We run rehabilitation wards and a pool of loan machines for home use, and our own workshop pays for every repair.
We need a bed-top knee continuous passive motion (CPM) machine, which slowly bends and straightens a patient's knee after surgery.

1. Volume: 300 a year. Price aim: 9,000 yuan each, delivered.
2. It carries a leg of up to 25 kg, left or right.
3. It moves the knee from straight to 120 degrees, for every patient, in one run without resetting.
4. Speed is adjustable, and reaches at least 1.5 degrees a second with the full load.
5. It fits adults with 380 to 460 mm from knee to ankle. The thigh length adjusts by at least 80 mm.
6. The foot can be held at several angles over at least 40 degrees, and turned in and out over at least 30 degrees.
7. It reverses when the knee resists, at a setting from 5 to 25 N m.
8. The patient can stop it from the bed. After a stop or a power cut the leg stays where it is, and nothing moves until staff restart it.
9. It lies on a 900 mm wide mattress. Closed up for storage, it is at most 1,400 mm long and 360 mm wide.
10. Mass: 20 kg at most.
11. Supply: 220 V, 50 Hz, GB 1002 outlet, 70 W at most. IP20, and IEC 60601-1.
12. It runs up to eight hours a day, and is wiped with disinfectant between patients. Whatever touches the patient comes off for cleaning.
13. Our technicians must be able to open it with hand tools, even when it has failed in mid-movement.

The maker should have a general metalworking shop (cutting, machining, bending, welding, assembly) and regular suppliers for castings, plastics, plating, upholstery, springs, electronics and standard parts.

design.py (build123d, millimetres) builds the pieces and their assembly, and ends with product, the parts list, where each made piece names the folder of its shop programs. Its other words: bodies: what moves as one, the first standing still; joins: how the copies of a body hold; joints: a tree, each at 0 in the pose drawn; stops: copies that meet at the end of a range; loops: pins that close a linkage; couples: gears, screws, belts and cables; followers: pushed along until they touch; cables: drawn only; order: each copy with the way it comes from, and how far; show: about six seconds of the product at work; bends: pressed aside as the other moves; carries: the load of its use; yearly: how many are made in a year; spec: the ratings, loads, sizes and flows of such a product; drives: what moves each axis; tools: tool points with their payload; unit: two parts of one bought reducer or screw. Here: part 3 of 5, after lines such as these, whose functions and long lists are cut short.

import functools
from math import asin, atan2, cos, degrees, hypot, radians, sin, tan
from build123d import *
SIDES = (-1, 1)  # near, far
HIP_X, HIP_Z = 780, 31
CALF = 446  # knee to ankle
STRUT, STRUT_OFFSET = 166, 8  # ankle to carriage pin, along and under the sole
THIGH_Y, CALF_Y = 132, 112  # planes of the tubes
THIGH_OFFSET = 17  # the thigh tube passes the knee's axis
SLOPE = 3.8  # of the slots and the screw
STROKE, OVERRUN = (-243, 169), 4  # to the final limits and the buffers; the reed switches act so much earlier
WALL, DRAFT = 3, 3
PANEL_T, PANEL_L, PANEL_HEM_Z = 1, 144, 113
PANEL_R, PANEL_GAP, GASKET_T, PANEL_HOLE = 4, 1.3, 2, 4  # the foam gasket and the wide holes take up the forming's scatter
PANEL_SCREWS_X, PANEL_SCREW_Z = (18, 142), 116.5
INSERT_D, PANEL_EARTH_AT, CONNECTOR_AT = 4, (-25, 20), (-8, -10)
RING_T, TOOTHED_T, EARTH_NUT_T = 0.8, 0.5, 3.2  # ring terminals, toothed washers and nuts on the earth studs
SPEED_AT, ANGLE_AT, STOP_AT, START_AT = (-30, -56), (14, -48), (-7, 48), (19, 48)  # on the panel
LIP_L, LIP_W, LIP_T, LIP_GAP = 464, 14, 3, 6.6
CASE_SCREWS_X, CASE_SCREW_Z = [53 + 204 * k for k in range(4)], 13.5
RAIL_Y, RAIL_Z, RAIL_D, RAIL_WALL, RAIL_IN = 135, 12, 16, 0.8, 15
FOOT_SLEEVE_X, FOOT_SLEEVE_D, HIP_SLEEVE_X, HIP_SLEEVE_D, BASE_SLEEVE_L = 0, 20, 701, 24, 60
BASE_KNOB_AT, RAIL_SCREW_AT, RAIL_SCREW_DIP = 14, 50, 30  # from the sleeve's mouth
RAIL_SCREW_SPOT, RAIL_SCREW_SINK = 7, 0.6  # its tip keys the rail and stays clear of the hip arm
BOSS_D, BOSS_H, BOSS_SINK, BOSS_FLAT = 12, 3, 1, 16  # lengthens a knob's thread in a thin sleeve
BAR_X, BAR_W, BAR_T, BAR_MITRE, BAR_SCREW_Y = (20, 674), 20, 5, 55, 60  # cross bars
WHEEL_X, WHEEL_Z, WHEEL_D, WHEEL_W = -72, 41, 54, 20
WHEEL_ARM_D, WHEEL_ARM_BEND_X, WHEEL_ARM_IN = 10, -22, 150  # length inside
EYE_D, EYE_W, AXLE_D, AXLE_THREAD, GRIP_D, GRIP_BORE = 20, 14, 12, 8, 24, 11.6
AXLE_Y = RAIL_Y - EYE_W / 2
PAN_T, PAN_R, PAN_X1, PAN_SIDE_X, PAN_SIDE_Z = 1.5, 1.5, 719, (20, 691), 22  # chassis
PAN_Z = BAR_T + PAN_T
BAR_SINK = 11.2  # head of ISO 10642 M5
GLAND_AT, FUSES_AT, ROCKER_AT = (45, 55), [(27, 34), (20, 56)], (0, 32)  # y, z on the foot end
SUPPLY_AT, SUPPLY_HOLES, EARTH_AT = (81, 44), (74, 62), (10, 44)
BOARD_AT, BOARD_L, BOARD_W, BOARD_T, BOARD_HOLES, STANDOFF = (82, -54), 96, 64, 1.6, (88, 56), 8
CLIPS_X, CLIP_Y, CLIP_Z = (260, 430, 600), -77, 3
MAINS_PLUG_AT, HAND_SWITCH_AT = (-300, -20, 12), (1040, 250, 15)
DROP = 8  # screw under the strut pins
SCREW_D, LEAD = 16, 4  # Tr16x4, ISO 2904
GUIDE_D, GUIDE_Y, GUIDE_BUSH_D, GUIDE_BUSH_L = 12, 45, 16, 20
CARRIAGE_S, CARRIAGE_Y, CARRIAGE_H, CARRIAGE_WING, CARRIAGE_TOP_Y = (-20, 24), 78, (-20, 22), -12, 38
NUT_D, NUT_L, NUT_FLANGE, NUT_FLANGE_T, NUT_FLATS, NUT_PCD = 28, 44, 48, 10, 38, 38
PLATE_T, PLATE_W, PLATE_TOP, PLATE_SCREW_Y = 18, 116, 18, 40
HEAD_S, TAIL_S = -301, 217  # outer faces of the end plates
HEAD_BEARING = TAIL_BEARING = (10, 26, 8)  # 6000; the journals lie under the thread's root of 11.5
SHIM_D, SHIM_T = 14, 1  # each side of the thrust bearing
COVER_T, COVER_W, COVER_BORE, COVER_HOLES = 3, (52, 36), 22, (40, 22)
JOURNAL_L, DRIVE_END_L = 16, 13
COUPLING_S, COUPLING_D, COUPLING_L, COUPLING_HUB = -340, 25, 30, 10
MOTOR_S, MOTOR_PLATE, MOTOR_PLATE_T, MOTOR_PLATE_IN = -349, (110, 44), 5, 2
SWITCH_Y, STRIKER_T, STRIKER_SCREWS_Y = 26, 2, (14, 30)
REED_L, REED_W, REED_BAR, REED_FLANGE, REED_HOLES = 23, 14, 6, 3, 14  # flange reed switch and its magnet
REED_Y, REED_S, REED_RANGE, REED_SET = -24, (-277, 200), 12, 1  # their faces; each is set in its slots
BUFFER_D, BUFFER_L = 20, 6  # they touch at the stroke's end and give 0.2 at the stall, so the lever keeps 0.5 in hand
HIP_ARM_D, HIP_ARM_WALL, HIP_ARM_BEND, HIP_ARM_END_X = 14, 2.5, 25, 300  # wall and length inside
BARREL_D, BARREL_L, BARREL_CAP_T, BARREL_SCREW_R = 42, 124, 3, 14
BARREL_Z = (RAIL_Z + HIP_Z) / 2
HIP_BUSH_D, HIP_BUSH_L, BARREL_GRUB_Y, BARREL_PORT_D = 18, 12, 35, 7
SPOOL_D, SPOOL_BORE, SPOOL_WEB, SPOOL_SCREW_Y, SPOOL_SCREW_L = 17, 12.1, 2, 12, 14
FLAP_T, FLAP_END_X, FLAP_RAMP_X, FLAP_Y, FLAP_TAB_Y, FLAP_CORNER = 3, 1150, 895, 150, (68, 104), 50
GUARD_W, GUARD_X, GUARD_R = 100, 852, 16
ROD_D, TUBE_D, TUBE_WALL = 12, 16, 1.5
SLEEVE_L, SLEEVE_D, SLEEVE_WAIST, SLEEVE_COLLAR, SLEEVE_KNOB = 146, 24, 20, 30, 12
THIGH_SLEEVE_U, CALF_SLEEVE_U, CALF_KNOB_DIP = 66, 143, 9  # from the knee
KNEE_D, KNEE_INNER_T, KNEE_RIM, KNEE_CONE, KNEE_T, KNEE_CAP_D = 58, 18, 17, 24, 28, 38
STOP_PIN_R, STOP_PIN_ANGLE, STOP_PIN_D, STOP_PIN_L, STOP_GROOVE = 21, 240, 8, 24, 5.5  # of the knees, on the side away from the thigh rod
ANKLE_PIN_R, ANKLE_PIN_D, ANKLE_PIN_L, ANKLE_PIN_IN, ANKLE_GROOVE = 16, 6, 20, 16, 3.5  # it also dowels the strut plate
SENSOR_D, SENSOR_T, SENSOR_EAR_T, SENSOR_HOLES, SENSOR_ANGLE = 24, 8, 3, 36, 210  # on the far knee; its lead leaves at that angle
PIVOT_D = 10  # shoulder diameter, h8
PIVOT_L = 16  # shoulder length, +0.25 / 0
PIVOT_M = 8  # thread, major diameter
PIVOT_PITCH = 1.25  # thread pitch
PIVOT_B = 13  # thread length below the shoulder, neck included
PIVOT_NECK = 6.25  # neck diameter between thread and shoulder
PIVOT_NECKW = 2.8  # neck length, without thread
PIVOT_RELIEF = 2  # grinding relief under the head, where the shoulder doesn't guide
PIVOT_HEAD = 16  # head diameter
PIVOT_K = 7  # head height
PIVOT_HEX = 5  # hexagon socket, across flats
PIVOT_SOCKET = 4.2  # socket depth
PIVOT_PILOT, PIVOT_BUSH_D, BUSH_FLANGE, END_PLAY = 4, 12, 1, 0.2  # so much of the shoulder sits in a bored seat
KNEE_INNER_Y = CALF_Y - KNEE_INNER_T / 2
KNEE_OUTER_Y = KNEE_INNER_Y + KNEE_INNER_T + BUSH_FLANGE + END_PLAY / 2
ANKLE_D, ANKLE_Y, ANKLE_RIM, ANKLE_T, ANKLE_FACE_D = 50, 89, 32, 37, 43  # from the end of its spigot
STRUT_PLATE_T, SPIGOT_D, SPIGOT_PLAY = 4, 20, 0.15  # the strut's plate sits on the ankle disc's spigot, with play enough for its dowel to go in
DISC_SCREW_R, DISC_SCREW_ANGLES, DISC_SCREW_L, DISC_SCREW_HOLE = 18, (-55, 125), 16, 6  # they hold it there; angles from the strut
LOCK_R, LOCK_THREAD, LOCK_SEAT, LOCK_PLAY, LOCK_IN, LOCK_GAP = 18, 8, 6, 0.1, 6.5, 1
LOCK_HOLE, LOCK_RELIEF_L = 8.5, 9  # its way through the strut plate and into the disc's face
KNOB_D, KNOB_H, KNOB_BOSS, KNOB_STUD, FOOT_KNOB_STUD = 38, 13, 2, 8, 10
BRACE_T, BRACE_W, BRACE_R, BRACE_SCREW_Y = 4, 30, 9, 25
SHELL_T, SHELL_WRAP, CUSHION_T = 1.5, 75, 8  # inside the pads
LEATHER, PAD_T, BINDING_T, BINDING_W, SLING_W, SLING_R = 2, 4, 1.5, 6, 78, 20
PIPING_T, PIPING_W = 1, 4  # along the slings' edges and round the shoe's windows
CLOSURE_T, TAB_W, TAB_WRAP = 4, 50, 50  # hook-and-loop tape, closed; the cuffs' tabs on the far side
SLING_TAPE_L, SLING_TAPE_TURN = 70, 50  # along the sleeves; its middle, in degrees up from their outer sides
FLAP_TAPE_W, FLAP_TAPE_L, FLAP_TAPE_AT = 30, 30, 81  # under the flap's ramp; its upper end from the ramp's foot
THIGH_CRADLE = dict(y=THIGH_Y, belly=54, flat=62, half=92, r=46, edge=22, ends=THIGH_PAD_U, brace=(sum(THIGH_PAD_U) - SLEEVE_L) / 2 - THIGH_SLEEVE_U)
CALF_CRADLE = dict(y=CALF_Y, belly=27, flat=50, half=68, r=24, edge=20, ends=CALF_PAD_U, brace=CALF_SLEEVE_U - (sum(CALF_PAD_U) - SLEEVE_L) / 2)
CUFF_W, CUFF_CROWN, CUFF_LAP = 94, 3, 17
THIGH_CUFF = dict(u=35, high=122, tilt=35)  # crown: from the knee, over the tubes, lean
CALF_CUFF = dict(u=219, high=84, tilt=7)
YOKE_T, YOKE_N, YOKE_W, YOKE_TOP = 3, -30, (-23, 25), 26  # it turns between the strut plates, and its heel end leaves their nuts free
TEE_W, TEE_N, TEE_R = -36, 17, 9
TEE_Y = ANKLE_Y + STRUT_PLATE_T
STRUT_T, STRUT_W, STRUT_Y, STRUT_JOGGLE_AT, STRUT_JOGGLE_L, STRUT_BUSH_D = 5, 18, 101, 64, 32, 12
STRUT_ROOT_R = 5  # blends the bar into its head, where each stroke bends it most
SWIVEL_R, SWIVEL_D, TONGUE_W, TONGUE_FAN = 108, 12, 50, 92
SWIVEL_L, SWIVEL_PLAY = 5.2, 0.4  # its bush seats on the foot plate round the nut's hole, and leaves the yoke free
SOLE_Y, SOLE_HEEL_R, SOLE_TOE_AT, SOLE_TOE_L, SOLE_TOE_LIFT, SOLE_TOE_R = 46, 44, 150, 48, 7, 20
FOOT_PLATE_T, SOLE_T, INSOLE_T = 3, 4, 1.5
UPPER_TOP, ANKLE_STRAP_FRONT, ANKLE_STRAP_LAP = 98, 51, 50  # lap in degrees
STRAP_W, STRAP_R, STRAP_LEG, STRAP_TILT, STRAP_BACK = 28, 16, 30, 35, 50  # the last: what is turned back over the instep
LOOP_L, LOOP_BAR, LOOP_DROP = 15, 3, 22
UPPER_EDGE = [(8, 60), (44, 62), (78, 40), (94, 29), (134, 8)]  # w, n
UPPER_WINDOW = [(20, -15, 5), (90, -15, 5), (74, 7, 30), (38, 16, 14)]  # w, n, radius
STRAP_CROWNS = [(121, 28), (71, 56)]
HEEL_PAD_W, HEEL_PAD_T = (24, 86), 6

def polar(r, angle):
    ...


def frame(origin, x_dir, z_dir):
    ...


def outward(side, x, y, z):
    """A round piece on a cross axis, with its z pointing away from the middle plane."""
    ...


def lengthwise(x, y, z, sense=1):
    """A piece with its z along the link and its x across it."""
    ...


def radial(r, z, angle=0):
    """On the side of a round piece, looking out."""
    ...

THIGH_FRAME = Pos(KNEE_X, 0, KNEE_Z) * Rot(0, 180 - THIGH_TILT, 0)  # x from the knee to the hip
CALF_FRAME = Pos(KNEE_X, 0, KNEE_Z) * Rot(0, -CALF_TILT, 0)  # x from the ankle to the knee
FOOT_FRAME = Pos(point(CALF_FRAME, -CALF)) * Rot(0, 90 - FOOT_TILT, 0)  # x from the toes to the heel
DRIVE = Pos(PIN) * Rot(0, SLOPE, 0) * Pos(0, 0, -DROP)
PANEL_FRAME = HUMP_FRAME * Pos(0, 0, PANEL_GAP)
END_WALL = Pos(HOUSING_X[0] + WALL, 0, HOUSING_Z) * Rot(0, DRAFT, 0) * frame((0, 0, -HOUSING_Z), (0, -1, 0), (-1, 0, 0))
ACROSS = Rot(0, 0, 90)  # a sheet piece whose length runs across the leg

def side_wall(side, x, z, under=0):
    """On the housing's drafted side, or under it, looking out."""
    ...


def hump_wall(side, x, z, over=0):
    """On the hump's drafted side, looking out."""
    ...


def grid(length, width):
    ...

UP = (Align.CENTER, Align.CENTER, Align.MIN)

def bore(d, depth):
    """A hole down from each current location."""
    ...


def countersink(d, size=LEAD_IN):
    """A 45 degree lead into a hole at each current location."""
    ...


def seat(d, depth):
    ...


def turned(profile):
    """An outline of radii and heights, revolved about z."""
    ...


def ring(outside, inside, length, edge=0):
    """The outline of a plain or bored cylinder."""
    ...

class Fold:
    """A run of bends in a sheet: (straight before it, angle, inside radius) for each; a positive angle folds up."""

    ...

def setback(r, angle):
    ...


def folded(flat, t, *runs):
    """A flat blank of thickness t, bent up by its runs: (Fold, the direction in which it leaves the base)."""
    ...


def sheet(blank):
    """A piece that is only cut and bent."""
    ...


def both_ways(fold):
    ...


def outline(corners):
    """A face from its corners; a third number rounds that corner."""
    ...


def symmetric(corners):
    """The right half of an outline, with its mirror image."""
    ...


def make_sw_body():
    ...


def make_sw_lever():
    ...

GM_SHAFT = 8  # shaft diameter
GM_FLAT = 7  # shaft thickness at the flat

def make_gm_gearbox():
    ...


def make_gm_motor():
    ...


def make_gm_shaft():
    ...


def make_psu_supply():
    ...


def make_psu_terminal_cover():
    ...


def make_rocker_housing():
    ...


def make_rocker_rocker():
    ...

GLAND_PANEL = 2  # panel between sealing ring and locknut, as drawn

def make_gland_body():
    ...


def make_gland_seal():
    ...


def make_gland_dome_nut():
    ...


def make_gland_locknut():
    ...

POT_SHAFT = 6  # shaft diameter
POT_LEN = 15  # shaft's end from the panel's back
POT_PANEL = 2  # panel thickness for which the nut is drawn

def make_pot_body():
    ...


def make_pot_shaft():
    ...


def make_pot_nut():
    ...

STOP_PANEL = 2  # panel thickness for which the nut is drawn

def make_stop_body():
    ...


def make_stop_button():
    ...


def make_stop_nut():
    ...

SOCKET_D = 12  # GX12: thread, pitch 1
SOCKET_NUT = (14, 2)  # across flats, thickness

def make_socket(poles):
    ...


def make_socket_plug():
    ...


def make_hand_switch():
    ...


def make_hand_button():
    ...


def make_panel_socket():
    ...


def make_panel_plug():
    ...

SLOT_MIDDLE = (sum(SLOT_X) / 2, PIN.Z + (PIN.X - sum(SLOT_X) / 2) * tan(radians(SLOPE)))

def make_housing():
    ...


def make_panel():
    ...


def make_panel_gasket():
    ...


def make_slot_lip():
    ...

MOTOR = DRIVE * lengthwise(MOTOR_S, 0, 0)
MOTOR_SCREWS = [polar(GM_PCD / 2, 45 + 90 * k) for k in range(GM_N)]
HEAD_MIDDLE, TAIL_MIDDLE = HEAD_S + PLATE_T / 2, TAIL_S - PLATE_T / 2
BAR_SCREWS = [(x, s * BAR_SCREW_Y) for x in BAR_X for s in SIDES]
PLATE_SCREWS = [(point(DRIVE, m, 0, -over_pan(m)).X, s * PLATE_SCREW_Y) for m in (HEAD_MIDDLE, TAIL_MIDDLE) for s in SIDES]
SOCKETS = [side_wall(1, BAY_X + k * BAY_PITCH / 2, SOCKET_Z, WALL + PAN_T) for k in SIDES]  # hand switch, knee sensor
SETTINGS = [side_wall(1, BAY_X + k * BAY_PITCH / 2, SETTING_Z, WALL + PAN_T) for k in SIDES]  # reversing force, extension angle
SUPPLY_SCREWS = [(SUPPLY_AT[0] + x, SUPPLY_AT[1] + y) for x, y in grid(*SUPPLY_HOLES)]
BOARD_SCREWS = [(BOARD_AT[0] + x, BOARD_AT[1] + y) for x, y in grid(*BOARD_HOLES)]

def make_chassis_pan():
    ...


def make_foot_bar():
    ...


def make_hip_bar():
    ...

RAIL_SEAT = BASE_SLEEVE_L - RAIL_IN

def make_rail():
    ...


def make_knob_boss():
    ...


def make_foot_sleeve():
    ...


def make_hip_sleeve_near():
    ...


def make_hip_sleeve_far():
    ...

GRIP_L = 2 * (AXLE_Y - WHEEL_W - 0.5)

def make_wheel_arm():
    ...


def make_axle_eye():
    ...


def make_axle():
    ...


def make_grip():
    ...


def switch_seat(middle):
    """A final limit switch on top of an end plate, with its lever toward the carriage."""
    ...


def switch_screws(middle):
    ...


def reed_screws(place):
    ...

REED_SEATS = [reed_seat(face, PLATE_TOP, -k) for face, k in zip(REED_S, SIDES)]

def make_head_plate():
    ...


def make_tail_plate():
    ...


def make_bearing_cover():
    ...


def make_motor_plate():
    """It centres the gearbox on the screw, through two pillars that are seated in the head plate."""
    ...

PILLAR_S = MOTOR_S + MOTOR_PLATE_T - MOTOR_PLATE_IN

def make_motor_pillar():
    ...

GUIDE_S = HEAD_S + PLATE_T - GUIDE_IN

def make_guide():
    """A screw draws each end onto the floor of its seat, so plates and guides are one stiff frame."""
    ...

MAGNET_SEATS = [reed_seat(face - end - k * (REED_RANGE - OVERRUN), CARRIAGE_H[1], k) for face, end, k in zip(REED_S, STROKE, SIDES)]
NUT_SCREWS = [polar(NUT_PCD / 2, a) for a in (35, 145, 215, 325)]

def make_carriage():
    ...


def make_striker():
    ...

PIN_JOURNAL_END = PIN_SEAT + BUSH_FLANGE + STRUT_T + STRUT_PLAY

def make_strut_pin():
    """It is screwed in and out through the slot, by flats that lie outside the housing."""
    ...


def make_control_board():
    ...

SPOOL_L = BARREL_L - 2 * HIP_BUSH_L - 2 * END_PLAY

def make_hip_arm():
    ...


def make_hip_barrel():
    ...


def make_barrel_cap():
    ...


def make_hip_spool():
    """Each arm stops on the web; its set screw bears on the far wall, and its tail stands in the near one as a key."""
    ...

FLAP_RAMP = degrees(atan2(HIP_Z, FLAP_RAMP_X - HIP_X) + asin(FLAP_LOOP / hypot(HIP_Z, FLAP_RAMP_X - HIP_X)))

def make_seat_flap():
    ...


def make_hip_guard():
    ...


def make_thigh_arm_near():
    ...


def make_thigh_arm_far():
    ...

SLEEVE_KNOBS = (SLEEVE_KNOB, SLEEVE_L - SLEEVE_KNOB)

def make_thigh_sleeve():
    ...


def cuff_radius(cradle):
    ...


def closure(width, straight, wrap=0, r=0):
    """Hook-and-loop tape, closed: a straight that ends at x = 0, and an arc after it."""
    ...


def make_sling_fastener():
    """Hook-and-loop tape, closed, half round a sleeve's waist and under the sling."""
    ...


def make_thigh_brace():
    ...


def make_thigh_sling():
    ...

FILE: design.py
DOWEL_BORE = ANKLE_PIN_D + 0.02


def flat_strut_plate(hand=1):
    """It makes the strut one link with the calf frame, so the foot is set alone; its x runs from the ankle's axis toward the carriage pin."""
    top, bottom = -ANKLE_D / 2, TEE_R - TEE_W
    with BuildSketch() as flat:
        add(outline([(top, hand * YOKE_N, 2), (bottom, hand * YOKE_N, TEE_R), (bottom, hand * YOKE_TOP, TEE_R), (top, hand * YOKE_TOP, ANKLE_D / 2)]))
        Circle(SPIGOT_D / 2 - 0.3, mode=Mode.SUBTRACT)  # reamed afterwards
        with Locations((LOCK_R, 0)):
            Circle(LOCK_HOLE / 2, mode=Mode.SUBTRACT)
    return flat.sketch, STRUT_PLATE_T


def disc_screws(hand=1):
    """On the inner face of a strut plate, looking out."""
    return [Pos(*polar(DISC_SCREW_R, hand * angle)) * Rot(180, 0, 0) for angle in DISC_SCREW_ANGLES]


def make_strut_plate_near():
    with BuildPart() as plate:
        add(folded(*flat_strut_plate()))
        with Locations((0, 0, STRUT_PLATE_T)):
            seat(SPIGOT_D, STRUT_PLATE_T)
            with Locations((-ANKLE_PIN_R, 0)):
                seat(DOWEL_BORE, STRUT_PLATE_T)
            with Locations(*[(-TEE_W, k * TEE_N) for k in SIDES]):
                bore(6.2, STRUT_PLATE_T)
        with Locations(*disc_screws()):
            bore(DISC_SCREW_HOLE, STRUT_PLATE_T)
            countersink(DISC_SCREW_HOLE, (BAR_SINK - DISC_SCREW_HOLE) / 2)
    return plate.part


def make_strut_plate_far():
    return mirror(make_strut_plate_near(), Plane.XZ)


def flat_strut(hand=1):
    """Its x runs from the ankle's axis down to the carriage pin."""
    angle = degrees(asin((STRUT_Y - TEE_Y) / STRUT_JOGGLE_L))
    back = setback(1.5 * STRUT_T, angle)
    fold = Fold(STRUT_T, (STRUT_JOGGLE_AT - back, angle, STRUT_T), (STRUT_JOGGLE_L - 2 * back, -angle, STRUT_T))
    eye = fold.end + STRUT - STRUT_JOGGLE_AT - STRUT_JOGGLE_L * cos(radians(angle)) - back
    with BuildSketch() as flat:
        with Locations((-TEE_W, 0)):
            SlotCenterToCenter(2 * TEE_N, 2 * TEE_R, rotation=90)
        with Locations(((eye - TEE_W + 2) / 2, -hand * STRUT_OFFSET)):
            Rectangle(eye + TEE_W - 2, STRUT_W)
        with Locations((eye, -hand * STRUT_OFFSET)):
            Circle(STRUT_W / 2)
        fillet([flat.vertices().sort_by_distance((TEE_R - TEE_W, k * STRUT_W / 2 - hand * STRUT_OFFSET, 0))[0] for k in SIDES], STRUT_ROOT_R)
    return flat.sketch, STRUT_T, (fold, 0)


def make_strut_near():
    with BuildPart() as strut:
        add(folded(*flat_strut()))
        with Locations(*[(-TEE_W, k * TEE_N, STRUT_T) for k in SIDES]):
            bore(6.2, STRUT_T)
        with Locations((STRUT, -STRUT_OFFSET, STRUT_Y - TEE_Y + STRUT_T)):
            bore(STRUT_BUSH_D, STRUT_T)
    return strut.part


def make_strut_far():
    return mirror(make_strut_near(), Plane.XZ)


def sole_layer(t, lift, hole):
    """One layer of the shoe's bottom, lifted off the underside of the foot plate; its y runs to the toes."""
    fold = Fold(t, (SOLE_TOE_AT, SOLE_TOE_LIFT, SOLE_TOE_R - lift - t))
    with BuildSketch() as flat:
        add(outline(symmetric([(SOLE_Y, -SOLE_Y, SOLE_HEEL_R), (SOLE_Y, fold.end + SOLE_TOE_L, SOLE_HEEL_R)])))
        if hole:
            with Locations((0, 0), (0, SWIVEL_R)):
                Circle(hole / 2, mode=Mode.SUBTRACT)
    return flat.sketch, t, (fold, 90)


def flat_foot_plate():
    return sole_layer(FOOT_PLATE_T, 0, 8.7)


def flat_sole():
    return sole_layer(SOLE_T, FOOT_PLATE_T, 13)


def flat_insole():
    return sole_layer(INSOLE_T, FOOT_PLATE_T + SOLE_T, 0)


def make_foot_plate():
    return sheet(flat_foot_plate())


def make_sole():
    return sheet(flat_sole())


def make_insole():
    return sheet(flat_insole())


def flat_shoe_upper():
    """Its x runs round the heel and along both sides, its y up from the ankle's axis."""
    flat_heel, low = SOLE_Y - SOLE_HEEL_R, YOKE_N + YOKE_T + 0.5
    fold = Fold(LEATHER, (flat_heel, 90, SOLE_HEEL_R))
    zero = fold.end + flat_heel
    with BuildSketch() as flat:
        edge = [(zero + w, n, 6) for w, n in UPPER_EDGE[::-1]]
        add(outline(symmetric([(zero + SOLE_TOE_AT, low), (zero + SOLE_TOE_AT, low + 10, 6), *edge, (zero + 4, UPPER_TOP, 3)])))
        for side in SIDES:
            add(outline([(side * (zero + w), n, r) for w, n, r in UPPER_WINDOW]), mode=Mode.SUBTRACT)
    return flat.sketch, LEATHER, *both_ways(fold)


def make_shoe_upper():
    return sheet(flat_shoe_upper())


def flat_window_piping():
    with BuildSketch() as flat:
        add(outline(UPPER_WINDOW))
        offset(amount=1 - PIPING_W, mode=Mode.SUBTRACT)
    return flat.sketch, LEATHER + PIPING_T


def make_window_piping():
    return sheet(flat_window_piping())


ANKLE_STRAP_R, HEEL_FLAT, STRAP_TOP = SOLE_HEEL_R + LEATHER, SOLE_Y - SOLE_HEEL_R, SOLE_Y + LEATHER - STRAP_R


def flat_ankle_strap():
    """Its near end laps over its far end."""
    r, heel, lift = ANKLE_STRAP_R, HEEL_FLAT, LEATHER + CLOSURE_T
    side = ANKLE_STRAP_FRONT + SOLE_Y - 2 * r
    inner, outer = Fold(LEATHER, (heel, 90, r), (side, 90, r)), Fold(LEATHER, (heel, 90, r), (side + lift, 90, r), (2 * heel, ANKLE_STRAP_LAP, r + lift))
    with BuildSketch() as flat:
        with Locations(((outer.end - inner.end) / 2, 0)):
            RectangleRounded(inner.end + outer.end + 12, STRAP_W, 5)
    return flat.sketch, LEATHER, (outer, 0), (inner, 180)


def make_ankle_strap():
    return sheet(flat_ankle_strap())


def flat_instep_strap():
    """Sewn to the far side, it runs through the loop on the near side and back over itself."""
    drop = LOOP_DROP - LOOP_L / 2 + LOOP_BAR - STRAP_R + 1
    far = Fold(LEATHER, (STRAP_TOP, -90, STRAP_R))
    near = Fold(LEATHER, (STRAP_TOP, -90, STRAP_R), (drop, 180, CLOSURE_T / 2), (drop, 90, STRAP_R + LEATHER + CLOSURE_T))
    with BuildSketch() as flat:
        with Locations(((far.end + STRAP_LEG - near.end - STRAP_BACK - STRAP_W / 2) / 2, 0)):
            SlotOverall(far.end + STRAP_LEG + near.end + STRAP_BACK + STRAP_W / 2, STRAP_W)
    return flat.sketch, LEATHER, (far, 0), (near, 180)


def make_instep_strap():
    return sheet(flat_instep_strap())


def flat_loop_tab():
    """It is folded round the loop's lower bar at x = 0."""
    fold = Fold(LEATHER, (0, 180, CLOSURE_T / 2))
    tail = STRAP_R + STRAP_LEG - LOOP_DROP - LOOP_L / 2 + LOOP_BAR
    with BuildSketch() as flat:
        add(outline([(-tail, -STRAP_W / 2, 12), (fold.end + 8, -STRAP_W / 2, 3), (fold.end + 8, STRAP_W / 2, 3), (-tail, STRAP_W / 2, 12)]))
    return flat.sketch, LEATHER, (fold, 0)


def make_loop_tab():
    return sheet(flat_loop_tab())


def flat_heel_pad():
    with BuildSketch() as flat:
        RectangleRounded(TONGUE_W + 10, HEEL_PAD_W[1] - HEEL_PAD_W[0], 10)
    return flat.sketch, HEEL_PAD_T


def make_heel_pad():
    return sheet(flat_heel_pad())


SWIVEL_PROFILE = [(3.2, 0), (SWIVEL_D / 2, 0, 0.3), (SWIVEL_D / 2, YOKE_T + SWIVEL_PLAY), (9, YOKE_T + SWIVEL_PLAY), (9, SWIVEL_L, 0.5), (3.2, SWIVEL_L)]


def make_swivel_bush():
    return turned(SWIVEL_PROFILE)


# ---- Other bought parts
SCREW_HEADS = {"ISO7045": {3: (5.6, 2.4), 4: (8, 3.1), 6: (12, 4.6)}, "ISO7380": {4: (7.6, 2.2), 5: (9.5, 2.75), 6: (10.5, 3.3)}, "ISO4762": {4: (7, 4), 5: (8.5, 5), 6: (10, 6)}}
KNOB_BORE, KNOB_DEEP, KNOB_SKIRT = POT_SHAFT - 0.06, 9.5, 3  # of the panel's knobs
THREAD_L = TAIL_S - TAIL_BEARING[2] - HEAD_S - HEAD_BEARING[2]
SCREW_S = HEAD_S + HEAD_BEARING[2]


def make_screw(kind, d, length):
    head, high = SCREW_HEADS[kind][d]
    crown = [(head / 2, high, 0.4)] if kind == "ISO4762" else [(head / 2, high * 0.3), (head * 0.43, high * 0.65), (head * 0.28, high)]
    with BuildPart() as screw:
        add(turned([(0, -length), (d / 2, -length, 0.12 * d), (d / 2, 0), (head / 2, 0), *crown, (0, high)]))
        with BuildSketch(Plane.XY.offset(high)):
            if kind in ("ISO4762", "ISO7380"):
                RegularPolygon(0.38 * d, 6)
            else:
                Rectangle(d, d / 5)
                Rectangle(d / 5, d)
        extrude(amount=-0.55 * high, mode=Mode.SUBTRACT)
    return screw.part


def make_sunk_screw(d, length):
    with BuildPart() as screw:
        add(turned([(0, -length), (d / 2, -length, 0.1 * d), (d / 2, (d - BAR_SINK) / 2), (BAR_SINK / 2, 0), (0, 0)]))
        with BuildSketch():
            RegularPolygon(0.35 * d, 6)
        extrude(amount=-0.4 * d, mode=Mode.SUBTRACT)
    return screw.part


def make_grub_screw(d, length):
    with BuildPart() as screw:
        add(turned([(0, -length), (d / 2, -length, 0.1 * d), (d / 2, 0), (0, 0)]))
        with BuildSketch():
            RegularPolygon(0.29 * d, 6)
        extrude(amount=-d / 3, mode=Mode.SUBTRACT)
    return screw.part


def make_nut(d, flats, high, collar=0):
    with BuildPart() as nut:
        with BuildSketch():
            RegularPolygon(flats / 2, 6, major_radius=False)
        extrude(amount=high)
        if collar:
            Cylinder(0.47 * flats, high + collar, align=UP)
        Cylinder(d / 2, high + collar, align=UP, mode=Mode.SUBTRACT)
    return nut.part


def make_dome_nut(d, flats):
    with BuildPart() as nut:
        add(make_nut(d, flats, 0.8 * d))
        r = 0.475 * flats
        with BuildSketch(Plane.XZ):
            with BuildLine():
                Polyline((0, 2 * d), (0, 0.8 * d), (r, 0.8 * d), (r, 2 * d - r))
                RadiusArc((0, 2 * d), (r, 2 * d - r), r)
            make_face()
        revolve(axis=Axis.Z)
        Cylinder(d / 2, 1.2 * d, align=UP, mode=Mode.SUBTRACT)
    return nut.part


def make_ring(outside, inside, length, edge=0):
    return turned(ring(outside, inside, length, edge))


def make_insert(d, length):
    return turned([(d / 2, -length), (INSERT_D / 2, -length), (INSERT_D / 2, 0), (d / 2, 0)])


def make_clinch_nut(d, shank, body, high):
    return turned([(d / 2, -0.9), (shank / 2, -0.9), (shank / 2, 0), (body / 2, 0), (body / 2, high), (d / 2, high)])


def make_flanged_bush(d, length, flange):
    r, outside = d / 2 + 0.025, d / 2 + 1
    return turned([(r, BUSH_FLANGE - length), (outside, BUSH_FLANGE - length, 0.4), (outside, 0), (flange / 2, 0), (flange / 2, BUSH_FLANGE), (r, BUSH_FLANGE)])


def make_pivot_screw():
    down = (Align.CENTER, Align.CENTER, Align.MAX)
    with BuildPart() as screw:
        with Locations((0, 0, PIVOT_L + PIVOT_K)):
            Cylinder(PIVOT_HEAD / 2, PIVOT_K, align=down)
        chamfer(screw.edges().group_by(Axis.Z)[-1], 0.04 * PIVOT_HEAD)
        with BuildSketch(Plane.XY.offset(PIVOT_L + PIVOT_K)):
            RegularPolygon(PIVOT_HEX / 2, 6, major_radius=False)
        extrude(amount=-PIVOT_SOCKET, mode=Mode.SUBTRACT)
        with Locations((0, 0, PIVOT_L)):
            Cylinder(0.47 * PIVOT_D, PIVOT_RELIEF, align=down)
        with Locations((0, 0, PIVOT_L - PIVOT_RELIEF)):
            Cylinder(PIVOT_D / 2, PIVOT_L - PIVOT_RELIEF, align=down)  # the ground shoulder
        chamfer(screw.edges().group_by(Axis.Z)[0], 0.03 * PIVOT_D)
        Cylinder(PIVOT_NECK / 2, PIVOT_NECKW, align=down)
        with Locations((0, 0, -PIVOT_NECKW)):
            Cylinder(PIVOT_M / 2, PIVOT_B - PIVOT_NECKW, align=down)  # the thread, at its major diameter
        chamfer(screw.edges().group_by(Axis.Z)[0], 0.6 * PIVOT_PITCH)
    return screw.part


def make_spring_pin(d, length):
    with BuildPart() as pin:
        add(turned([(0.3 * d, 0), (d / 2, 0, 0.3), (d / 2, length, 0.3), (0.3 * d, length)]))
        Box(d, 0.5, length, align=(Align.MIN, Align.CENTER, Align.MIN), mode=Mode.SUBTRACT)
    return pin.part


def make_e_clip():
    with BuildPart() as clip:
        with BuildSketch():
            Circle(9.2)
            Circle(4.5, mode=Mode.SUBTRACT)
            with Locations((0, -6)):
                Rectangle(7.6, 12, mode=Mode.SUBTRACT)
        extrude(amount=1.1)
    return clip.part


def make_clamp_knob(stud):
    top = KNOB_BOSS + KNOB_H
    with BuildPart() as knob:
        add(turned([(0, -stud), (3, -stud, 0.6), (3, 0), (7, 0), (7, KNOB_BOSS), (KNOB_D / 2, KNOB_BOSS, 1), (KNOB_D / 2, top, 1), (KNOB_D / 2 - 3, top), (KNOB_D / 2 - 3.5, top - 0.6), (0, top - 0.6)]))
        with PolarLocations(KNOB_D / 2, 36):
            Cylinder(0.5, top, align=UP, mode=Mode.SUBTRACT)
    return knob.part


def make_speed_knob():
    with BuildPart() as knob:
        add(turned([(7.5, -KNOB_SKIRT), (10, -KNOB_SKIRT), (10, 11, 1), (0, 11), (0, KNOB_DEEP), (KNOB_BORE / 2, KNOB_DEEP), (KNOB_BORE / 2, 2), (7.5, 2)]))
        with PolarLocations(10, 24):
            Cylinder(0.5, 11, align=UP, mode=Mode.SUBTRACT)
    return knob.part


def make_angle_knob():
    with BuildPart() as knob:
        Cylinder(10, 11, align=UP)
        with BuildSketch():
            SlotOverall(34, 12)
        extrude(amount=11)
        chamfer(knob.edges().group_by(Axis.Z)[-1], 0.8)
        Cylinder(KNOB_BORE / 2, KNOB_DEEP, align=UP, mode=Mode.SUBTRACT)
        Cylinder(7.5, 2, align=UP, mode=Mode.SUBTRACT)
        add(turned([(7.5, -KNOB_SKIRT), (10, -KNOB_SKIRT), (10, 0), (7.5, 0)]))
    return knob.part


def make_wheel():
    rim, hub = WHEEL_D / 2 - 10, 9
    with BuildPart() as wheel:
        add(turned([(AXLE_D / 2 + 0.1, 0), (hub, 0), (hub, 3), (rim, 3), (rim, 1), (WHEEL_D / 2, 1), (WHEEL_D / 2, WHEEL_W - 1), (rim, WHEEL_W - 1), (rim, WHEEL_W - 5), (hub, WHEEL_W - 5), (hub, WHEEL_W), (AXLE_D / 2 + 0.1, WHEEL_W)]))
        fillet(wheel.edges().filter_by(GeomType.CIRCLE).group_by(SortBy.RADIUS)[-1], 5)
        with Locations((0, 0, WHEEL_W - 4)):
            with PolarLocations((rim + hub) / 2, 16):
                Box(rim - hub + 1, 1.2, 4)
    return wheel.part


def make_lead_screw():
    (j, _, _), (k, _, width), end = HEAD_BEARING, TAIL_BEARING, -JOURNAL_L - DRIVE_END_L
    groove = THREAD_L + width + 0.05
    with BuildPart() as screw:
        add(turned([(0, end), (GM_SHAFT / 2, end, 0.5), (GM_SHAFT / 2, -JOURNAL_L), (j / 2, -JOURNAL_L, 0.5), (j / 2, SHIM_T), (SCREW_D / 2, SHIM_T), (SCREW_D / 2, THREAD_L - 2), (7, THREAD_L - 1), (7, THREAD_L),
                    (k / 2, THREAD_L), (k / 2, groove), (4.5, groove), (4.5, groove + 1.15), (k / 2, groove + 1.15), (k / 2, groove + 3.2, 0.5), (0, groove + 3.2)]))
        with Locations((GM_FLAT, 0, end)):
            Box(GM_SHAFT, GM_SHAFT, DRIVE_END_L - 1, align=UP, mode=Mode.SUBTRACT)
    return screw.part


def make_lead_nut():
    with BuildPart() as nut:
        with BuildSketch():
            Circle(NUT_FLANGE / 2)
            Rectangle(NUT_FLANGE, NUT_FLATS, mode=Mode.INTERSECT)
            with Locations(*NUT_SCREWS):
                Circle(5.5 / 2, mode=Mode.SUBTRACT)
        extrude(amount=-NUT_FLANGE_T)
        Cylinder(NUT_D / 2, NUT_L - NUT_FLANGE_T, align=UP)
        Cylinder(SCREW_D / 2 + 0.05, 2 * NUT_L, mode=Mode.SUBTRACT)
    return nut.part


def jaws(angles, width):
    with BuildSketch() as sectors:
        for a in angles:
            add(outline([(0, 0), polar(COUPLING_D, a - width / 2), polar(COUPLING_D, a + width / 2)]))
        Circle(COUPLING_D / 2, mode=Mode.INTERSECT)
        Circle(6, mode=Mode.SUBTRACT)
    return sectors.sketch


def make_coupling_hub():
    with BuildPart() as hub:
        add(make_ring(COUPLING_D, GM_SHAFT, COUPLING_HUB, 0.4))
        extrude(Pos(0, 0, COUPLING_HUB - 1) * jaws((45, 225), 45), amount=COUPLING_L - 2 * COUPLING_HUB)
        with Locations(radial(COUPLING_D / 2, COUPLING_HUB / 2)):
            bore(4, COUPLING_D / 2)
    return hub.part


def make_coupling_spider():
    with BuildPart() as spider:
        add(make_ring(12.4, GM_SHAFT + 1, COUPLING_L - 2 * COUPLING_HUB))
        extrude(jaws((45, 135, 225, 315), 45), amount=COUPLING_L - 2 * COUPLING_HUB, mode=Mode.SUBTRACT)
        extrude(jaws((0, 90, 180, 270), 45), amount=COUPLING_L - 2 * COUPLING_HUB)
    return spider.part


def make_fuse_holder():
    with BuildPart() as holder:
        add(turned([(0, -26), (5, -26), (5, -11), (6, -10), (6, 0), (8, 0), (8, 3), (6.5, 3), (6.5, 10, 1), (0, 10)]))
        with Locations((0, 2.5, -29), (0, -2.5, -29)):
            Box(4.8, 0.5, 7)
    return holder.part

def make_ring_terminal():
    with BuildPart() as terminal:
        with BuildSketch():
            Circle(4)
            with Locations((0, 5)):
                Rectangle(4, 10)
            Circle(2.15, mode=Mode.SUBTRACT)
        extrude(amount=RING_T)
        with Locations(frame((0, 8, 2.2), (1, 0, 0), (0, 1, 0))):
            Cylinder(2.2, 9, align=UP)
    return terminal.part


def make_reed_case():
    """Of the switch and of its magnet."""
    with BuildPart() as case:
        with BuildSketch():
            Rectangle(REED_L, REED_W, align=(Align.CENTER, Align.MAX))
            with Locations(*[(k * REED_HOLES / 2, -(REED_W + REED_BAR) / 2) for k in SIDES]):
                SlotCenterToCenter(2 * REED_SET, 3.3, rotation=90, mode=Mode.SUBTRACT)
        extrude(amount=REED_FLANGE)
        Box(REED_L, REED_BAR, REED_BAR, align=(Align.CENTER, Align.MAX, Align.MIN))
    return case.part


def make_cable_clip():
    with BuildPart() as clip:
        Box(16, 14, 1.5, align=UP)
        Box(6, 11, CLIP_Z + 2.5, align=UP)
        with Locations((0, 0, CLIP_Z)):
            Box(6, 8, 2.5, mode=Mode.SUBTRACT)
    return clip.part


def make_mains_plug():
    """GB 1002, three flat pins."""
    with BuildPart() as plug:
        with BuildSketch(Plane.XY.offset(-MAINS_PLUG_AT[2])):
            add(outline([(-14, -7, 3), (-14, 7, 3), (-34, 17, 6), (-46, 17, 2), (-46, -17, 2), (-34, -17, 6)]))
        extrude(amount=2 * MAINS_PLUG_AT[2])
        with BuildSketch(Plane.YZ):
            Circle(5.5)
        extrude(amount=-14)
        with BuildSketch(Plane.YZ.offset(-46)):
            with Locations((0, -2.5)):
                with PolarLocations(7.9, 2, 210, 240):
                    Rectangle(1.5, 6.4)
                with Locations((0, 10.3)):
                    Rectangle(1.5, 6.4)
        extrude(amount=-18)
    return plug.part


def make_strap_loop():
    with BuildPart() as loop:
        with BuildSketch():
            RectangleRounded(LOOP_L, STRAP_W + 1 + 2 * LOOP_BAR, 3)
            RectangleRounded(LOOP_L - 2 * LOOP_BAR, STRAP_W + 1, 0.5, mode=Mode.SUBTRACT)
        extrude(amount=LOOP_BAR)
    return loop.part


# ---- Places
FLIP = Rot(180, 0, 0)
THIGH_SLEEVES = [THIGH_FRAME * frame((THIGH_SLEEVE_U, s * THIGH_Y, THIGH_OFFSET), (0, s, 0), (1, 0, 0)) for s in SIDES]
CALF_SLEEVES = [CALF_FRAME * frame((-CALF_SLEEVE_U, s * CALF_Y, 0), (0, s, -tan(radians(CALF_KNOB_DIP))), (-1, 0, 0)) for s in SIDES]
FOOT_SLEEVES = [frame((FOOT_SLEEVE_X, s * RAIL_Y, RAIL_Z), (0, 0, 1), (1, 0, 0)) for s in SIDES]
HIP_SLEEVES = [frame((HIP_SLEEVE_X, s * RAIL_Y, RAIL_Z), (0, 0, 1), (-1, 0, 0)) for s in SIDES]
KNOBS = [p * radial(d / 2 + KNOB_STUD, z) for places, d, z in (
    (FOOT_SLEEVES, WHEEL_ARM_D, BASE_KNOB_AT), (HIP_SLEEVES, HIP_ARM_D, BASE_KNOB_AT), (THIGH_SLEEVES, ROD_D, SLEEVE_KNOBS[1]),
    (THIGH_SLEEVES, ROD_D, SLEEVE_KNOBS[0]), (CALF_SLEEVES, ROD_D, SLEEVE_KNOBS[0]), (CALF_SLEEVES, TUBE_D, SLEEVE_KNOBS[1])) for p in places]
BOSSES = [p * radial(d / 2 - BOSS_SINK, z) for places, d, z in (
    (FOOT_SLEEVES, FOOT_SLEEVE_D, BASE_KNOB_AT), (HIP_SLEEVES, HIP_SLEEVE_D, BASE_KNOB_AT), (CALF_SLEEVES, SLEEVE_D, SLEEVE_KNOBS[1])) for p in places]
RAILS = [p * Rot(0, 0, s * (90 + RAIL_SCREW_DIP)) * Pos(0, 0, RAIL_SEAT) for s, p in zip(SIDES, HIP_SLEEVES)]
RAIL_SCREWS = [p * radial(HIP_SLEEVE_D / 2 - RAIL_SCREW_SINK, RAIL_SCREW_AT - RAIL_SEAT) for p in RAILS]
THIGH_BELLY = THIGH_FRAME * Pos(THIGH_SLEEVE_U + SLEEVE_L / 2, 0, THIGH_OFFSET - THIGH_CRADLE["belly"]) * ACROSS
CALF_BELLY = CALF_FRAME * Pos(-CALF_SLEEVE_U - SLEEVE_L / 2, 0, -CALF_CRADLE["belly"]) * ACROSS
THIGH_CROWN = THIGH_FRAME * Pos(THIGH_CUFF["u"], 0, THIGH_OFFSET + THIGH_CUFF["high"]) * Rot(0, -THIGH_CUFF["tilt"], 0) * ACROSS
CALF_CROWN = CALF_FRAME * Pos(-CALF_CUFF["u"], 0, CALF_CUFF["high"]) * Rot(0, -CALF_CUFF["tilt"], 0) * ACROSS
CUFF_SIDES = [crown * frame((CUFF_CROWN + cuff_radius(cradle), 0, -cuff_radius(cradle)), (0, 0, 1), (1, 0, 0)) for crown, cradle in ((THIGH_CROWN, THIGH_CRADLE), (CALF_CROWN, CALF_CRADLE))]
THIGH_PAD, CALF_PAD = THIGH_BELLY * Pos(0, -THIGH_CRADLE["brace"]), CALF_BELLY * Pos(0, -CALF_CRADLE["brace"])
PAD_SCREWS = [belly * Pos(s * BRACE_SCREW_Y, 0, PAD_T + SHELL_T) for belly in (THIGH_BELLY, CALF_BELLY) for s in SIDES]
SLING_EDGES = [Pos(0, s * (SLING_W - PIPING_W) / 2, -BRACE_T - LEATHER - PIPING_T) for s in SIDES]
SLING_TAPES = [p * Pos(0, 0, (SLEEVE_L - SLING_TAPE_L) / 2) * Rot(0, 0, k * s * SLING_TAPE_TURN) for k, places in ((1, THIGH_SLEEVES), (-1, CALF_SLEEVES)) for s, p in zip(SIDES, places)]
SOLE_FRAME = FOOT_FRAME * Pos(0, 0, YOKE_N + YOKE_T) * ACROSS
ANKLE_STRAP = FOOT_FRAME * frame((SOLE_Y + 2 * LEATHER, 0, UPPER_TOP - STRAP_W / 2), (0, -1, 0), (-1, 0, 0))
STRAPS = [FOOT_FRAME * Pos(-w, 0, n) * Rot(0, -STRAP_TILT, 0) * ACROSS for w, n in STRAP_CROWNS]
LOOP = Pos(-SOLE_Y - 2 * LEATHER, 0, -LOOP_DROP) * Rot(0, -90, 0)  # on an instep strap
BARREL = outward(-1, HIP_X, -BARREL_L / 2, BARREL_Z)
RAMP = Pos(FLAP_RAMP_X, 0, 0) * Rot(0, 0, 180) * Rot(0, -FLAP_RAMP, 0)
FLAP_TAPES = [RAMP * Pos(FLAP_TAPE_AT, s * sum(FLAP_TAB_Y) / 2, -CLOSURE_T) for s in SIDES]
POTS = [PANEL_FRAME * Pos(x, y) * Rot(0, 0, 180) for x, y in (SPEED_AT, ANGLE_AT)] + SETTINGS
KNOB_SEATS = [p * Pos(0, 0, POT_LEN - KNOB_DEEP) for p in POTS]
STOP, START = (PANEL_FRAME * Pos(x, y, PANEL_T) for x, y in (STOP_AT, START_AT))
PANEL_CONNECTOR = PANEL_FRAME * Pos(*CONNECTOR_AT)
HAND_SWITCH = lengthwise(*HAND_SWITCH_AT)
GLAND, ROCKER, *FUSES = (END_WALL * Pos(-y, z) for y, z in (GLAND_AT, ROCKER_AT, *FUSES_AT))
SUPPLY = Pos(*SUPPLY_AT, PAN_Z) * Rot(0, 0, 180)
PAN_EARTH, PANEL_EARTH = Pos(*EARTH_AT, PAN_Z), PANEL_FRAME * Pos(*PANEL_EARTH_AT) * Rot(0, 180, 0) * ACROSS
EARTH_JOINT = 2 * TOOTHED_T + RING_T  # a ring between two toothed washers, under its nut
EARTH_BOND = EARTH_JOINT + EARTH_NUT_T  # the other two rings lie on that nut
EARTH_RINGS = [PAN_EARTH * Pos(0, 0, z) * Rot(0, 0, angle) for z, angle in ((TOOTHED_T, 0), (EARTH_BOND, 180), (EARTH_BOND + RING_T, 30))] + [PANEL_EARTH * Pos(0, 0, TOOTHED_T)]
EARTH_WASHERS = [PAN_EARTH, *[EARTH_RINGS[k] * Pos(0, 0, RING_T) for k in (0, 2)], PANEL_EARTH, EARTH_RINGS[3] * Pos(0, 0, RING_T)]
EARTH_NUTS = [EARTH_WASHERS[k] * Pos(0, 0, TOOTHED_T) for k in (1, 2, 4)]
BOARD = Pos(*BOARD_AT, BAR_T + STANDOFF)
HUBS = [DRIVE * lengthwise(COUPLING_S, 0, 0), DRIVE * lengthwise(COUPLING_S + COUPLING_L, 0, 0, -1)]
SWITCHES = [DRIVE * switch_seat(m) for m in (HEAD_MIDDLE, TAIL_MIDDLE)]
BARREL_GRUB_TIP = ((HIP_ARM_D / 2 - HIP_ARM_WALL) ** 2 - 2.4**2) ** 0.5  # where its flat point meets the arm's bore
SPOOL_SCREW_TIP = ((SPOOL_BORE / 2) ** 2 - 2**2) ** 0.5  # and this one's the spool's
GUIDE_ENDS = [DRIVE * lengthwise(end, s * GUIDE_Y, 0, sense) for end, sense in ((MOTOR_S, -1), (TAIL_S, 1)) for s in SIDES]
SPACER_L = STROKE[0] + CARRIAGE_S[0] - HEAD_S - PLATE_T - BUFFER_L
LIPS = [side_wall(s, *SLOT_MIDDLE, WALL) * Rot(0, 0, s * SLOPE) * Pos(0, k * (LIP_W + LIP_GAP) / 2, -LIP_T) for s in SIDES for k in SIDES]
PIVOTS = [CALF_FRAME * outward(s, x, y, 0) for x, y in ((0, KNEE_OUTER_Y), (-CALF, ANKLE_Y)) for s in SIDES]
PIVOT_BUSHES = [CALF_FRAME * outward(s, x, y, 0) for x, y in ((0, KNEE_INNER_Y + KNEE_INNER_T), (-CALF, ANKLE_Y - BUSH_FLANGE)) for s in SIDES]
STRUT_PINS = [DRIVE * frame((0, s * CARRIAGE_Y, DROP), (0, 0, -1), (0, s, 0)) for s in SIDES]
STRUT_PLATES = [FOOT_FRAME * outward(s, 0, ANKLE_Y, 0) for s in SIDES]
TEES = [FOOT_FRAME * outward(s, -TEE_W, TEE_Y, k * TEE_N) for s in SIDES for k in SIDES]
KNEE_DISCS = [CALF_FRAME * outward(s, 0, KNEE_INNER_Y, 0) for s in SIDES]
KNEE_STOPS = [p * Pos(*polar(STOP_PIN_R, -s * STOP_PIN_ANGLE)) for s, p in zip(SIDES, KNEE_DISCS)]
KNEE_SENSOR = KNEE_DISCS[1] * Rot(0, 0, -SENSOR_ANGLE) * FLIP
ANKLE_STOPS = [FOOT_FRAME * outward(s, -ANKLE_PIN_R, ANKLE_Y + ANKLE_PIN_IN - ANKLE_PIN_L, 0) for s in SIDES]
LOCKS = [FOOT_FRAME * outward(s, LOCK_R, ANKLE_Y + ANKLE_T, 0) for s in SIDES]


def copies(piece, places):
    return [place * piece for place in places]


if __name__ == "__main__":
    assembly = Compound(children=[
        Pos(0, 0, BAR_T) * make_chassis_pan(),  # Chassis pan-1
        Location() * make_housing(),  # Housing-1
        PANEL_FRAME * ACROSS * make_panel(),  # Panel-1
        PANEL_FRAME * Pos(0, 0, -GASKET_T) * ACROSS * make_panel_gasket(),  # Panel gasket-1
        *copies(make_slot_lip(), LIPS),  # Slot lip
        *copies(make_screw("ISO7380", 4, 8), [side_wall(s, x, CASE_SCREW_Z) for s in SIDES for x in CASE_SCREWS_X]),  # Housing screw
        *copies(make_clinch_nut(4, 5.4, 7.9, 2), [side_wall(s, x, CASE_SCREW_Z, WALL + PAN_T) * FLIP for s in SIDES for x in CASE_SCREWS_X]),  # Pan nut
        *copies(make_insert(3, 3), [hump_wall(s, x, PANEL_SCREW_Z) for s in SIDES for x in PANEL_SCREWS_X]),  # Panel insert
        *copies(make_screw("ISO7045", 3, 6), [hump_wall(s, x, PANEL_SCREW_Z, PANEL_GAP + PANEL_T) for s in SIDES for x in PANEL_SCREWS_X]),  # Panel screw
        Pos(BAR_X[0], 0, 0) * make_foot_bar(),  # Foot bar-1
        Pos(BAR_X[1], 0, 0) * make_hip_bar(),  # Hip bar-1
        *copies(make_rail(), RAILS),  # Rail
        *copies(make_foot_sleeve(), FOOT_SLEEVES),  # Foot sleeve
        HIP_SLEEVES[0] * make_hip_sleeve_near(),  # Hip sleeve near-1
        HIP_SLEEVES[1] * make_hip_sleeve_far(),  # Hip sleeve far-1
        *copies(make_screw("ISO7045", 3, 4), RAIL_SCREWS),  # Rail screw
        *copies(make_knob_boss(), BOSSES),  # Knob boss
        *copies(make_clamp_knob(KNOB_STUD), KNOBS),  # Clamp knob
        *copies(make_sunk_screw(5, 10), [Pos(x, y) * FLIP for x, y in BAR_SCREWS]),  # Bar screw
        *copies(make_clinch_nut(5, 6.4, 8.7, 2), [Pos(x, y, PAN_Z) for x, y in BAR_SCREWS]),  # Bar nut
        *copies(make_wheel_arm(), [Pos(0, s * RAIL_Y, 0) for s in SIDES]),  # Wheel arm
        *copies(make_axle_eye(), [outward(s, WHEEL_X, AXLE_Y, WHEEL_Z) for s in SIDES]),  # Axle eye
        outward(1, WHEEL_X, 0, WHEEL_Z) * make_axle(),  # Axle-1
        outward(1, WHEEL_X, -GRIP_L / 2, WHEEL_Z) * make_grip(),  # Grip-1
        *copies(make_wheel(), [outward(s, WHEEL_X, AXLE_Y - WHEEL_W - 0.25, WHEEL_Z) for s in SIDES]),  # Wheel
        *copies(make_dome_nut(8, 13), [outward(s, WHEEL_X, AXLE_Y + EYE_W, WHEEL_Z) for s in SIDES]),  # Axle nut
        DRIVE * lengthwise(HEAD_S, 0, 0) * make_head_plate(),  # Head plate-1
        DRIVE * lengthwise(TAIL_S - PLATE_T, 0, 0) * make_tail_plate(),  # Tail plate-1
        *copies(make_screw("ISO7380", 5, 12), [Pos(x, y, BAR_T) * FLIP for x, y in PLATE_SCREWS]),  # Plate screw
        *copies(make_guide(), [DRIVE * lengthwise(GUIDE_S, s * GUIDE_Y, 0) for s in SIDES]),  # Guide
        *copies(make_ring(12, 6.4, 1.6), GUIDE_ENDS),  # Guide washer
        *copies(make_screw("ISO4762", 6, 70), [p * Pos(0, 0, 1.6) for p in GUIDE_ENDS[:2]]),  # Pillar screw
        *copies(make_screw("ISO4762", 6, 20), [p * Pos(0, 0, 1.6) for p in GUIDE_ENDS[2:]]),  # Guide screw
        *copies(make_ring(BUFFER_D, GUIDE_D + 0.2, SPACER_L), [DRIVE * lengthwise(HEAD_S + PLATE_T, s * GUIDE_Y, 0) for s in SIDES]),  # Buffer spacer
        *copies(make_ring(BUFFER_D, GUIDE_D - 0.2, BUFFER_L), [DRIVE * lengthwise(HEAD_S + PLATE_T + SPACER_L, s * GUIDE_Y, 0) for s in SIDES]),  # Head buffer
        *copies(make_ring(BUFFER_D, GUIDE_D - 0.2, BUFFER_L), [DRIVE * lengthwise(TAIL_S - PLATE_T, s * GUIDE_Y, 0, -1) for s in SIDES]),  # Tail buffer
        DRIVE * lengthwise(SCREW_S, 0, 0) * make_lead_screw(),  # Lead screw-1
        DRIVE * lengthwise(HEAD_S, 0, 0) * make_ring(15.1, 10, 8),  # Head bearing inner-1
        DRIVE * lengthwise(HEAD_S, 0, 0) * make_ring(26, 15.2, 8),  # Head bearing outer-1
        DRIVE * lengthwise(TAIL_S - TAIL_BEARING[2], 0, 0) * make_ring(15.1, 10, 8),  # Tail bearing inner-1
        DRIVE * lengthwise(TAIL_S - TAIL_BEARING[2], 0, 0) * make_ring(26, 15.2, 8),  # Tail bearing outer-1
        DRIVE * lengthwise(TAIL_S + 0.1, 0, 0) * make_e_clip(),  # Screw clip-1
        *copies(make_ring(SHIM_D, 10.1, SHIM_T), [DRIVE * lengthwise(s, 0, 0) for s in (HEAD_S - SHIM_T, SCREW_S)]),  # Screw shim
        DRIVE * lengthwise(HEAD_S - SHIM_T, 0, 0, -1) * make_nut(10, 16, 5),  # Screw lock nut-1
        DRIVE * lengthwise(HEAD_S - COVER_T, 0, 0) * make_bearing_cover(),  # Bearing cover-1
        *copies(make_screw("ISO4762", 4, 10), [DRIVE * lengthwise(HEAD_S - COVER_T, y, z, -1) for y, z in grid(*COVER_HOLES)]),  # Cover screw
        *copies(make_coupling_hub(), HUBS),  # Coupling hub
        HUBS[0] * Pos(0, 0, COUPLING_HUB) * make_coupling_spider(),  # Coupling spider-1
        *copies(make_grub_screw(4, 8), [p * radial(GM_FLAT - GM_SHAFT / 2 + 8, COUPLING_HUB / 2) for p in HUBS]),  # Coupling screw
        MOTOR * make_motor_plate(),  # Motor plate-1
        *copies(make_motor_pillar(), [DRIVE * lengthwise(PILLAR_S, s * GUIDE_Y, 0) for s in SIDES]),  # Motor pillar
        MOTOR * make_gm_gearbox(),  # Gearbox-1
        MOTOR * make_gm_motor(),  # Motor-1
        MOTOR * make_gm_shaft(),  # Motor shaft-1
        *copies(make_screw("ISO7380", 4, 12), [MOTOR * Pos(x, y, MOTOR_PLATE_T) for x, y in MOTOR_SCREWS]),  # Motor screw
        *copies(make_sw_body(), SWITCHES),  # Limit switch
        *copies(make_sw_lever(), SWITCHES),  # Switch lever
        *copies(make_screw("ISO7045", 3, 16), [DRIVE * p for m in (HEAD_MIDDLE, TAIL_MIDDLE) for p in switch_screws(m)]),  # Switch screw
        *copies(make_reed_case(), [DRIVE * p for p in REED_SEATS]),  # Reed switch
        *copies(make_reed_case(), [DRIVE * p for p in MAGNET_SEATS]),  # Reed magnet
        *copies(make_screw("ISO7045", 3, 8), [DRIVE * p for place in REED_SEATS + MAGNET_SEATS for p in reed_screws(place)]),  # Reed screw
        DRIVE * lengthwise(CARRIAGE_S[0], 0, 0) * make_carriage(),  # Carriage-1
        DRIVE * lengthwise(CARRIAGE_S[0], 0, 0) * make_lead_nut(),  # Lead nut-1
        *copies(make_screw("ISO4762", 5, 20), [DRIVE * lengthwise(CARRIAGE_S[0] - NUT_FLANGE_T, y, z, -1) for y, z in NUT_SCREWS]),  # Nut screw
        *copies(make_ring(GUIDE_BUSH_D, GUIDE_D + 0.05, GUIDE_BUSH_L, 0.3), [DRIVE * lengthwise(x, s * GUIDE_Y, 0, k) for x, k in zip(CARRIAGE_S, (1, -1)) for s in SIDES]),  # Guide bush
        DRIVE * Pos(0, 0, CARRIAGE_H[1]) * make_striker(),  # Striker-1
        *copies(make_screw("ISO7045", 4, 8), [DRIVE * Pos(0, y, CARRIAGE_H[1] + STRIKER_T) for y in STRIKER_SCREWS_Y]),  # Striker screw
        *copies(make_strut_pin(), STRUT_PINS),  # Strut pin
        *copies(make_ring(18, 6.4, 1.6), [p * Pos(0, 0, PIN_JOURNAL_END) for p in STRUT_PINS]),  # Strut washer
        *copies(make_dome_nut(6, 10), [p * Pos(0, 0, PIN_JOURNAL_END + 1.6) for p in STRUT_PINS]),  # Strut nut
        SUPPLY * make_psu_supply(),  # Power supply-1
        SUPPLY * make_psu_terminal_cover(),  # Terminal cover-1
        *copies(make_screw("ISO7045", 3, 3), [Pos(x, y, BAR_T) * FLIP for x, y in SUPPLY_SCREWS]),  # Supply screw
        BOARD * make_control_board(),  # Control board-1
        *copies(make_ring(4.2, 3, STANDOFF), [Pos(x, y, BAR_T) for x, y in BOARD_SCREWS]),  # Standoff
        *copies(make_screw("ISO7045", 3, 6), [BOARD * Pos(x, y, BOARD_T) for x, y in grid(*BOARD_HOLES)]),  # Board screw
        *copies(make_ring(4, 0, 15), [Pos(*EARTH_AT, BAR_T), PANEL_EARTH * Pos(0, 0, -PANEL_T)]),  # Earth stud
        *copies(make_ring(8, 4.3, TOOTHED_T), EARTH_WASHERS),  # Earth washer
        *copies(make_nut(4, 7, EARTH_NUT_T), EARTH_NUTS),  # Earth nut
        *copies(make_ring_terminal(), EARTH_RINGS),  # Earth terminal
        Pos(MAINS_PLUG_AT) * make_mains_plug(),  # Mains plug-1
        GLAND * make_gland_body(),  # Cord gland-1
        GLAND * make_gland_seal(),  # Gland seal-1
        GLAND * make_gland_dome_nut(),  # Gland cap-1
        GLAND * Pos(0, 0, GLAND_PANEL - PAN_T) * make_gland_locknut(),  # Gland nut-1
        *copies(make_fuse_holder(), FUSES),  # Fuse holder
        *copies(make_nut(12, SOCKET_NUT[0], 3), [p * Pos(0, 0, -PAN_T) * FLIP for p in FUSES]),  # Fuse holder nut
        ROCKER * Rot(0, 0, 90) * make_rocker_housing(),  # Mains switch-1
        ROCKER * Rot(0, 0, 90) * make_rocker_rocker(),  # Mains rocker-1
        *copies(make_cable_clip(), [Pos(x, CLIP_Y, PAN_Z) for x in CLIPS_X]),  # Cable clip
        *copies(make_pot_body(), POTS),  # Potentiometer
        *copies(make_pot_shaft(), POTS),  # Potentiometer shaft
        *copies(make_pot_nut(), [p * Pos(0, 0, t - POT_PANEL) for p, t in zip(POTS, (PANEL_T, PANEL_T, PAN_T, PAN_T))]),  # Potentiometer nut
        KNOB_SEATS[0] * make_speed_knob(),  # Speed knob-1
        KNOB_SEATS[1] * make_angle_knob(),  # Angle knob-1
        *copies(make_speed_knob(), KNOB_SEATS[2:]),  # Setting knob
        STOP * make_stop_body(),  # Stop switch-1
        STOP * make_stop_button(),  # Stop button-1
        STOP * Pos(0, 0, STOP_PANEL - PANEL_T) * make_stop_nut(),  # Stop switch nut-1
        START * make_stop_body(),  # Start switch-1
        START * make_stop_button(),  # Start button-1
        START * Pos(0, 0, STOP_PANEL - PANEL_T) * make_stop_nut(),  # Start switch nut-1
        PANEL_CONNECTOR * make_panel_socket(),  # Panel socket-1
        PANEL_CONNECTOR * make_panel_plug(),  # Panel plug-1
        SOCKETS[0] * make_socket(2),  # Hand socket-1
        SOCKETS[1] * make_socket(4),  # Knee socket-1
        *copies(make_nut(SOCKET_D, *SOCKET_NUT), [p * Pos(0, 0, PAN_T) for p in SOCKETS]),  # Socket nut
        SOCKETS[0] * make_socket_plug(),  # Hand plug-1
        SOCKETS[1] * make_socket_plug(),  # Knee plug-1
        HAND_SWITCH * make_hand_switch(),  # Hand switch-1
        HAND_SWITCH * make_hand_button(),  # Hand button-1
        *copies(make_hip_arm(), [Pos(HIP_X, 0, RAIL_Z) * turn for turn in (FLIP, Location())]),  # Hip arm
        BARREL * make_hip_barrel(),  # Hip barrel-1
        *copies(make_barrel_cap(), [BARREL * Pos(0, 0, z) for z in (BARREL_L, -BARREL_CAP_T)]),  # Barrel cap
        *copies(make_screw("ISO7045", 4, 10), [outward(s, HIP_X - BARREL_SCREW_R, BARREL_L / 2 + BARREL_CAP_T, BARREL_Z) for s in SIDES]),  # Cap screw
        *copies(make_grub_screw(6, 20), [lengthwise(HIP_X + BARREL_GRUB_TIP - 20, s * BARREL_GRUB_Y, RAIL_Z, -1) for s in SIDES]),  # Barrel screw
        *copies(make_ring(HIP_BUSH_D, ROD_D + 0.08, HIP_BUSH_L, 0.3), [outward(s, HIP_X, BARREL_L / 2 - HIP_BUSH_L, HIP_Z) for s in SIDES]),  # Hip bush
        Pos(FLAP_END_X, 0, 0) * Rot(0, 0, 180) * make_seat_flap(),  # Seat flap-1
        *copies(closure(FLAP_TAPE_W, FLAP_TAPE_L), FLAP_TAPES),  # Flap fastener
        RAMP * Pos(FLAP_RAMP_X - GUARD_X - 29, 0, FLAP_T) * make_hip_guard(),  # Hip guard-1
        outward(1, HIP_X, -SPOOL_L / 2, HIP_Z) * make_hip_spool(),  # Hip spool-1
        *copies(make_grub_screw(5, SPOOL_SCREW_L), [lengthwise(HIP_X - SPOOL_SCREW_TIP + SPOOL_SCREW_L, s * SPOOL_SCREW_Y, HIP_Z) for s in SIDES]),  # Spool screw
        Pos(HIP_X, 0, HIP_Z) * make_thigh_arm_near(),  # Thigh arm near-1
        Pos(HIP_X, 0, HIP_Z) * make_thigh_arm_far(),  # Thigh arm far-1
        *copies(make_thigh_sleeve(), THIGH_SLEEVES),  # Thigh sleeve
        THIGH_BELLY * Pos(0, 0, -BRACE_T) * make_thigh_brace(),  # Thigh brace-1
        *copies(make_sling_fastener(), SLING_TAPES),  # Sling fastener
        THIGH_BELLY * Pos(0, 0, -BRACE_T - LEATHER) * make_thigh_sling(),  # Thigh sling-1
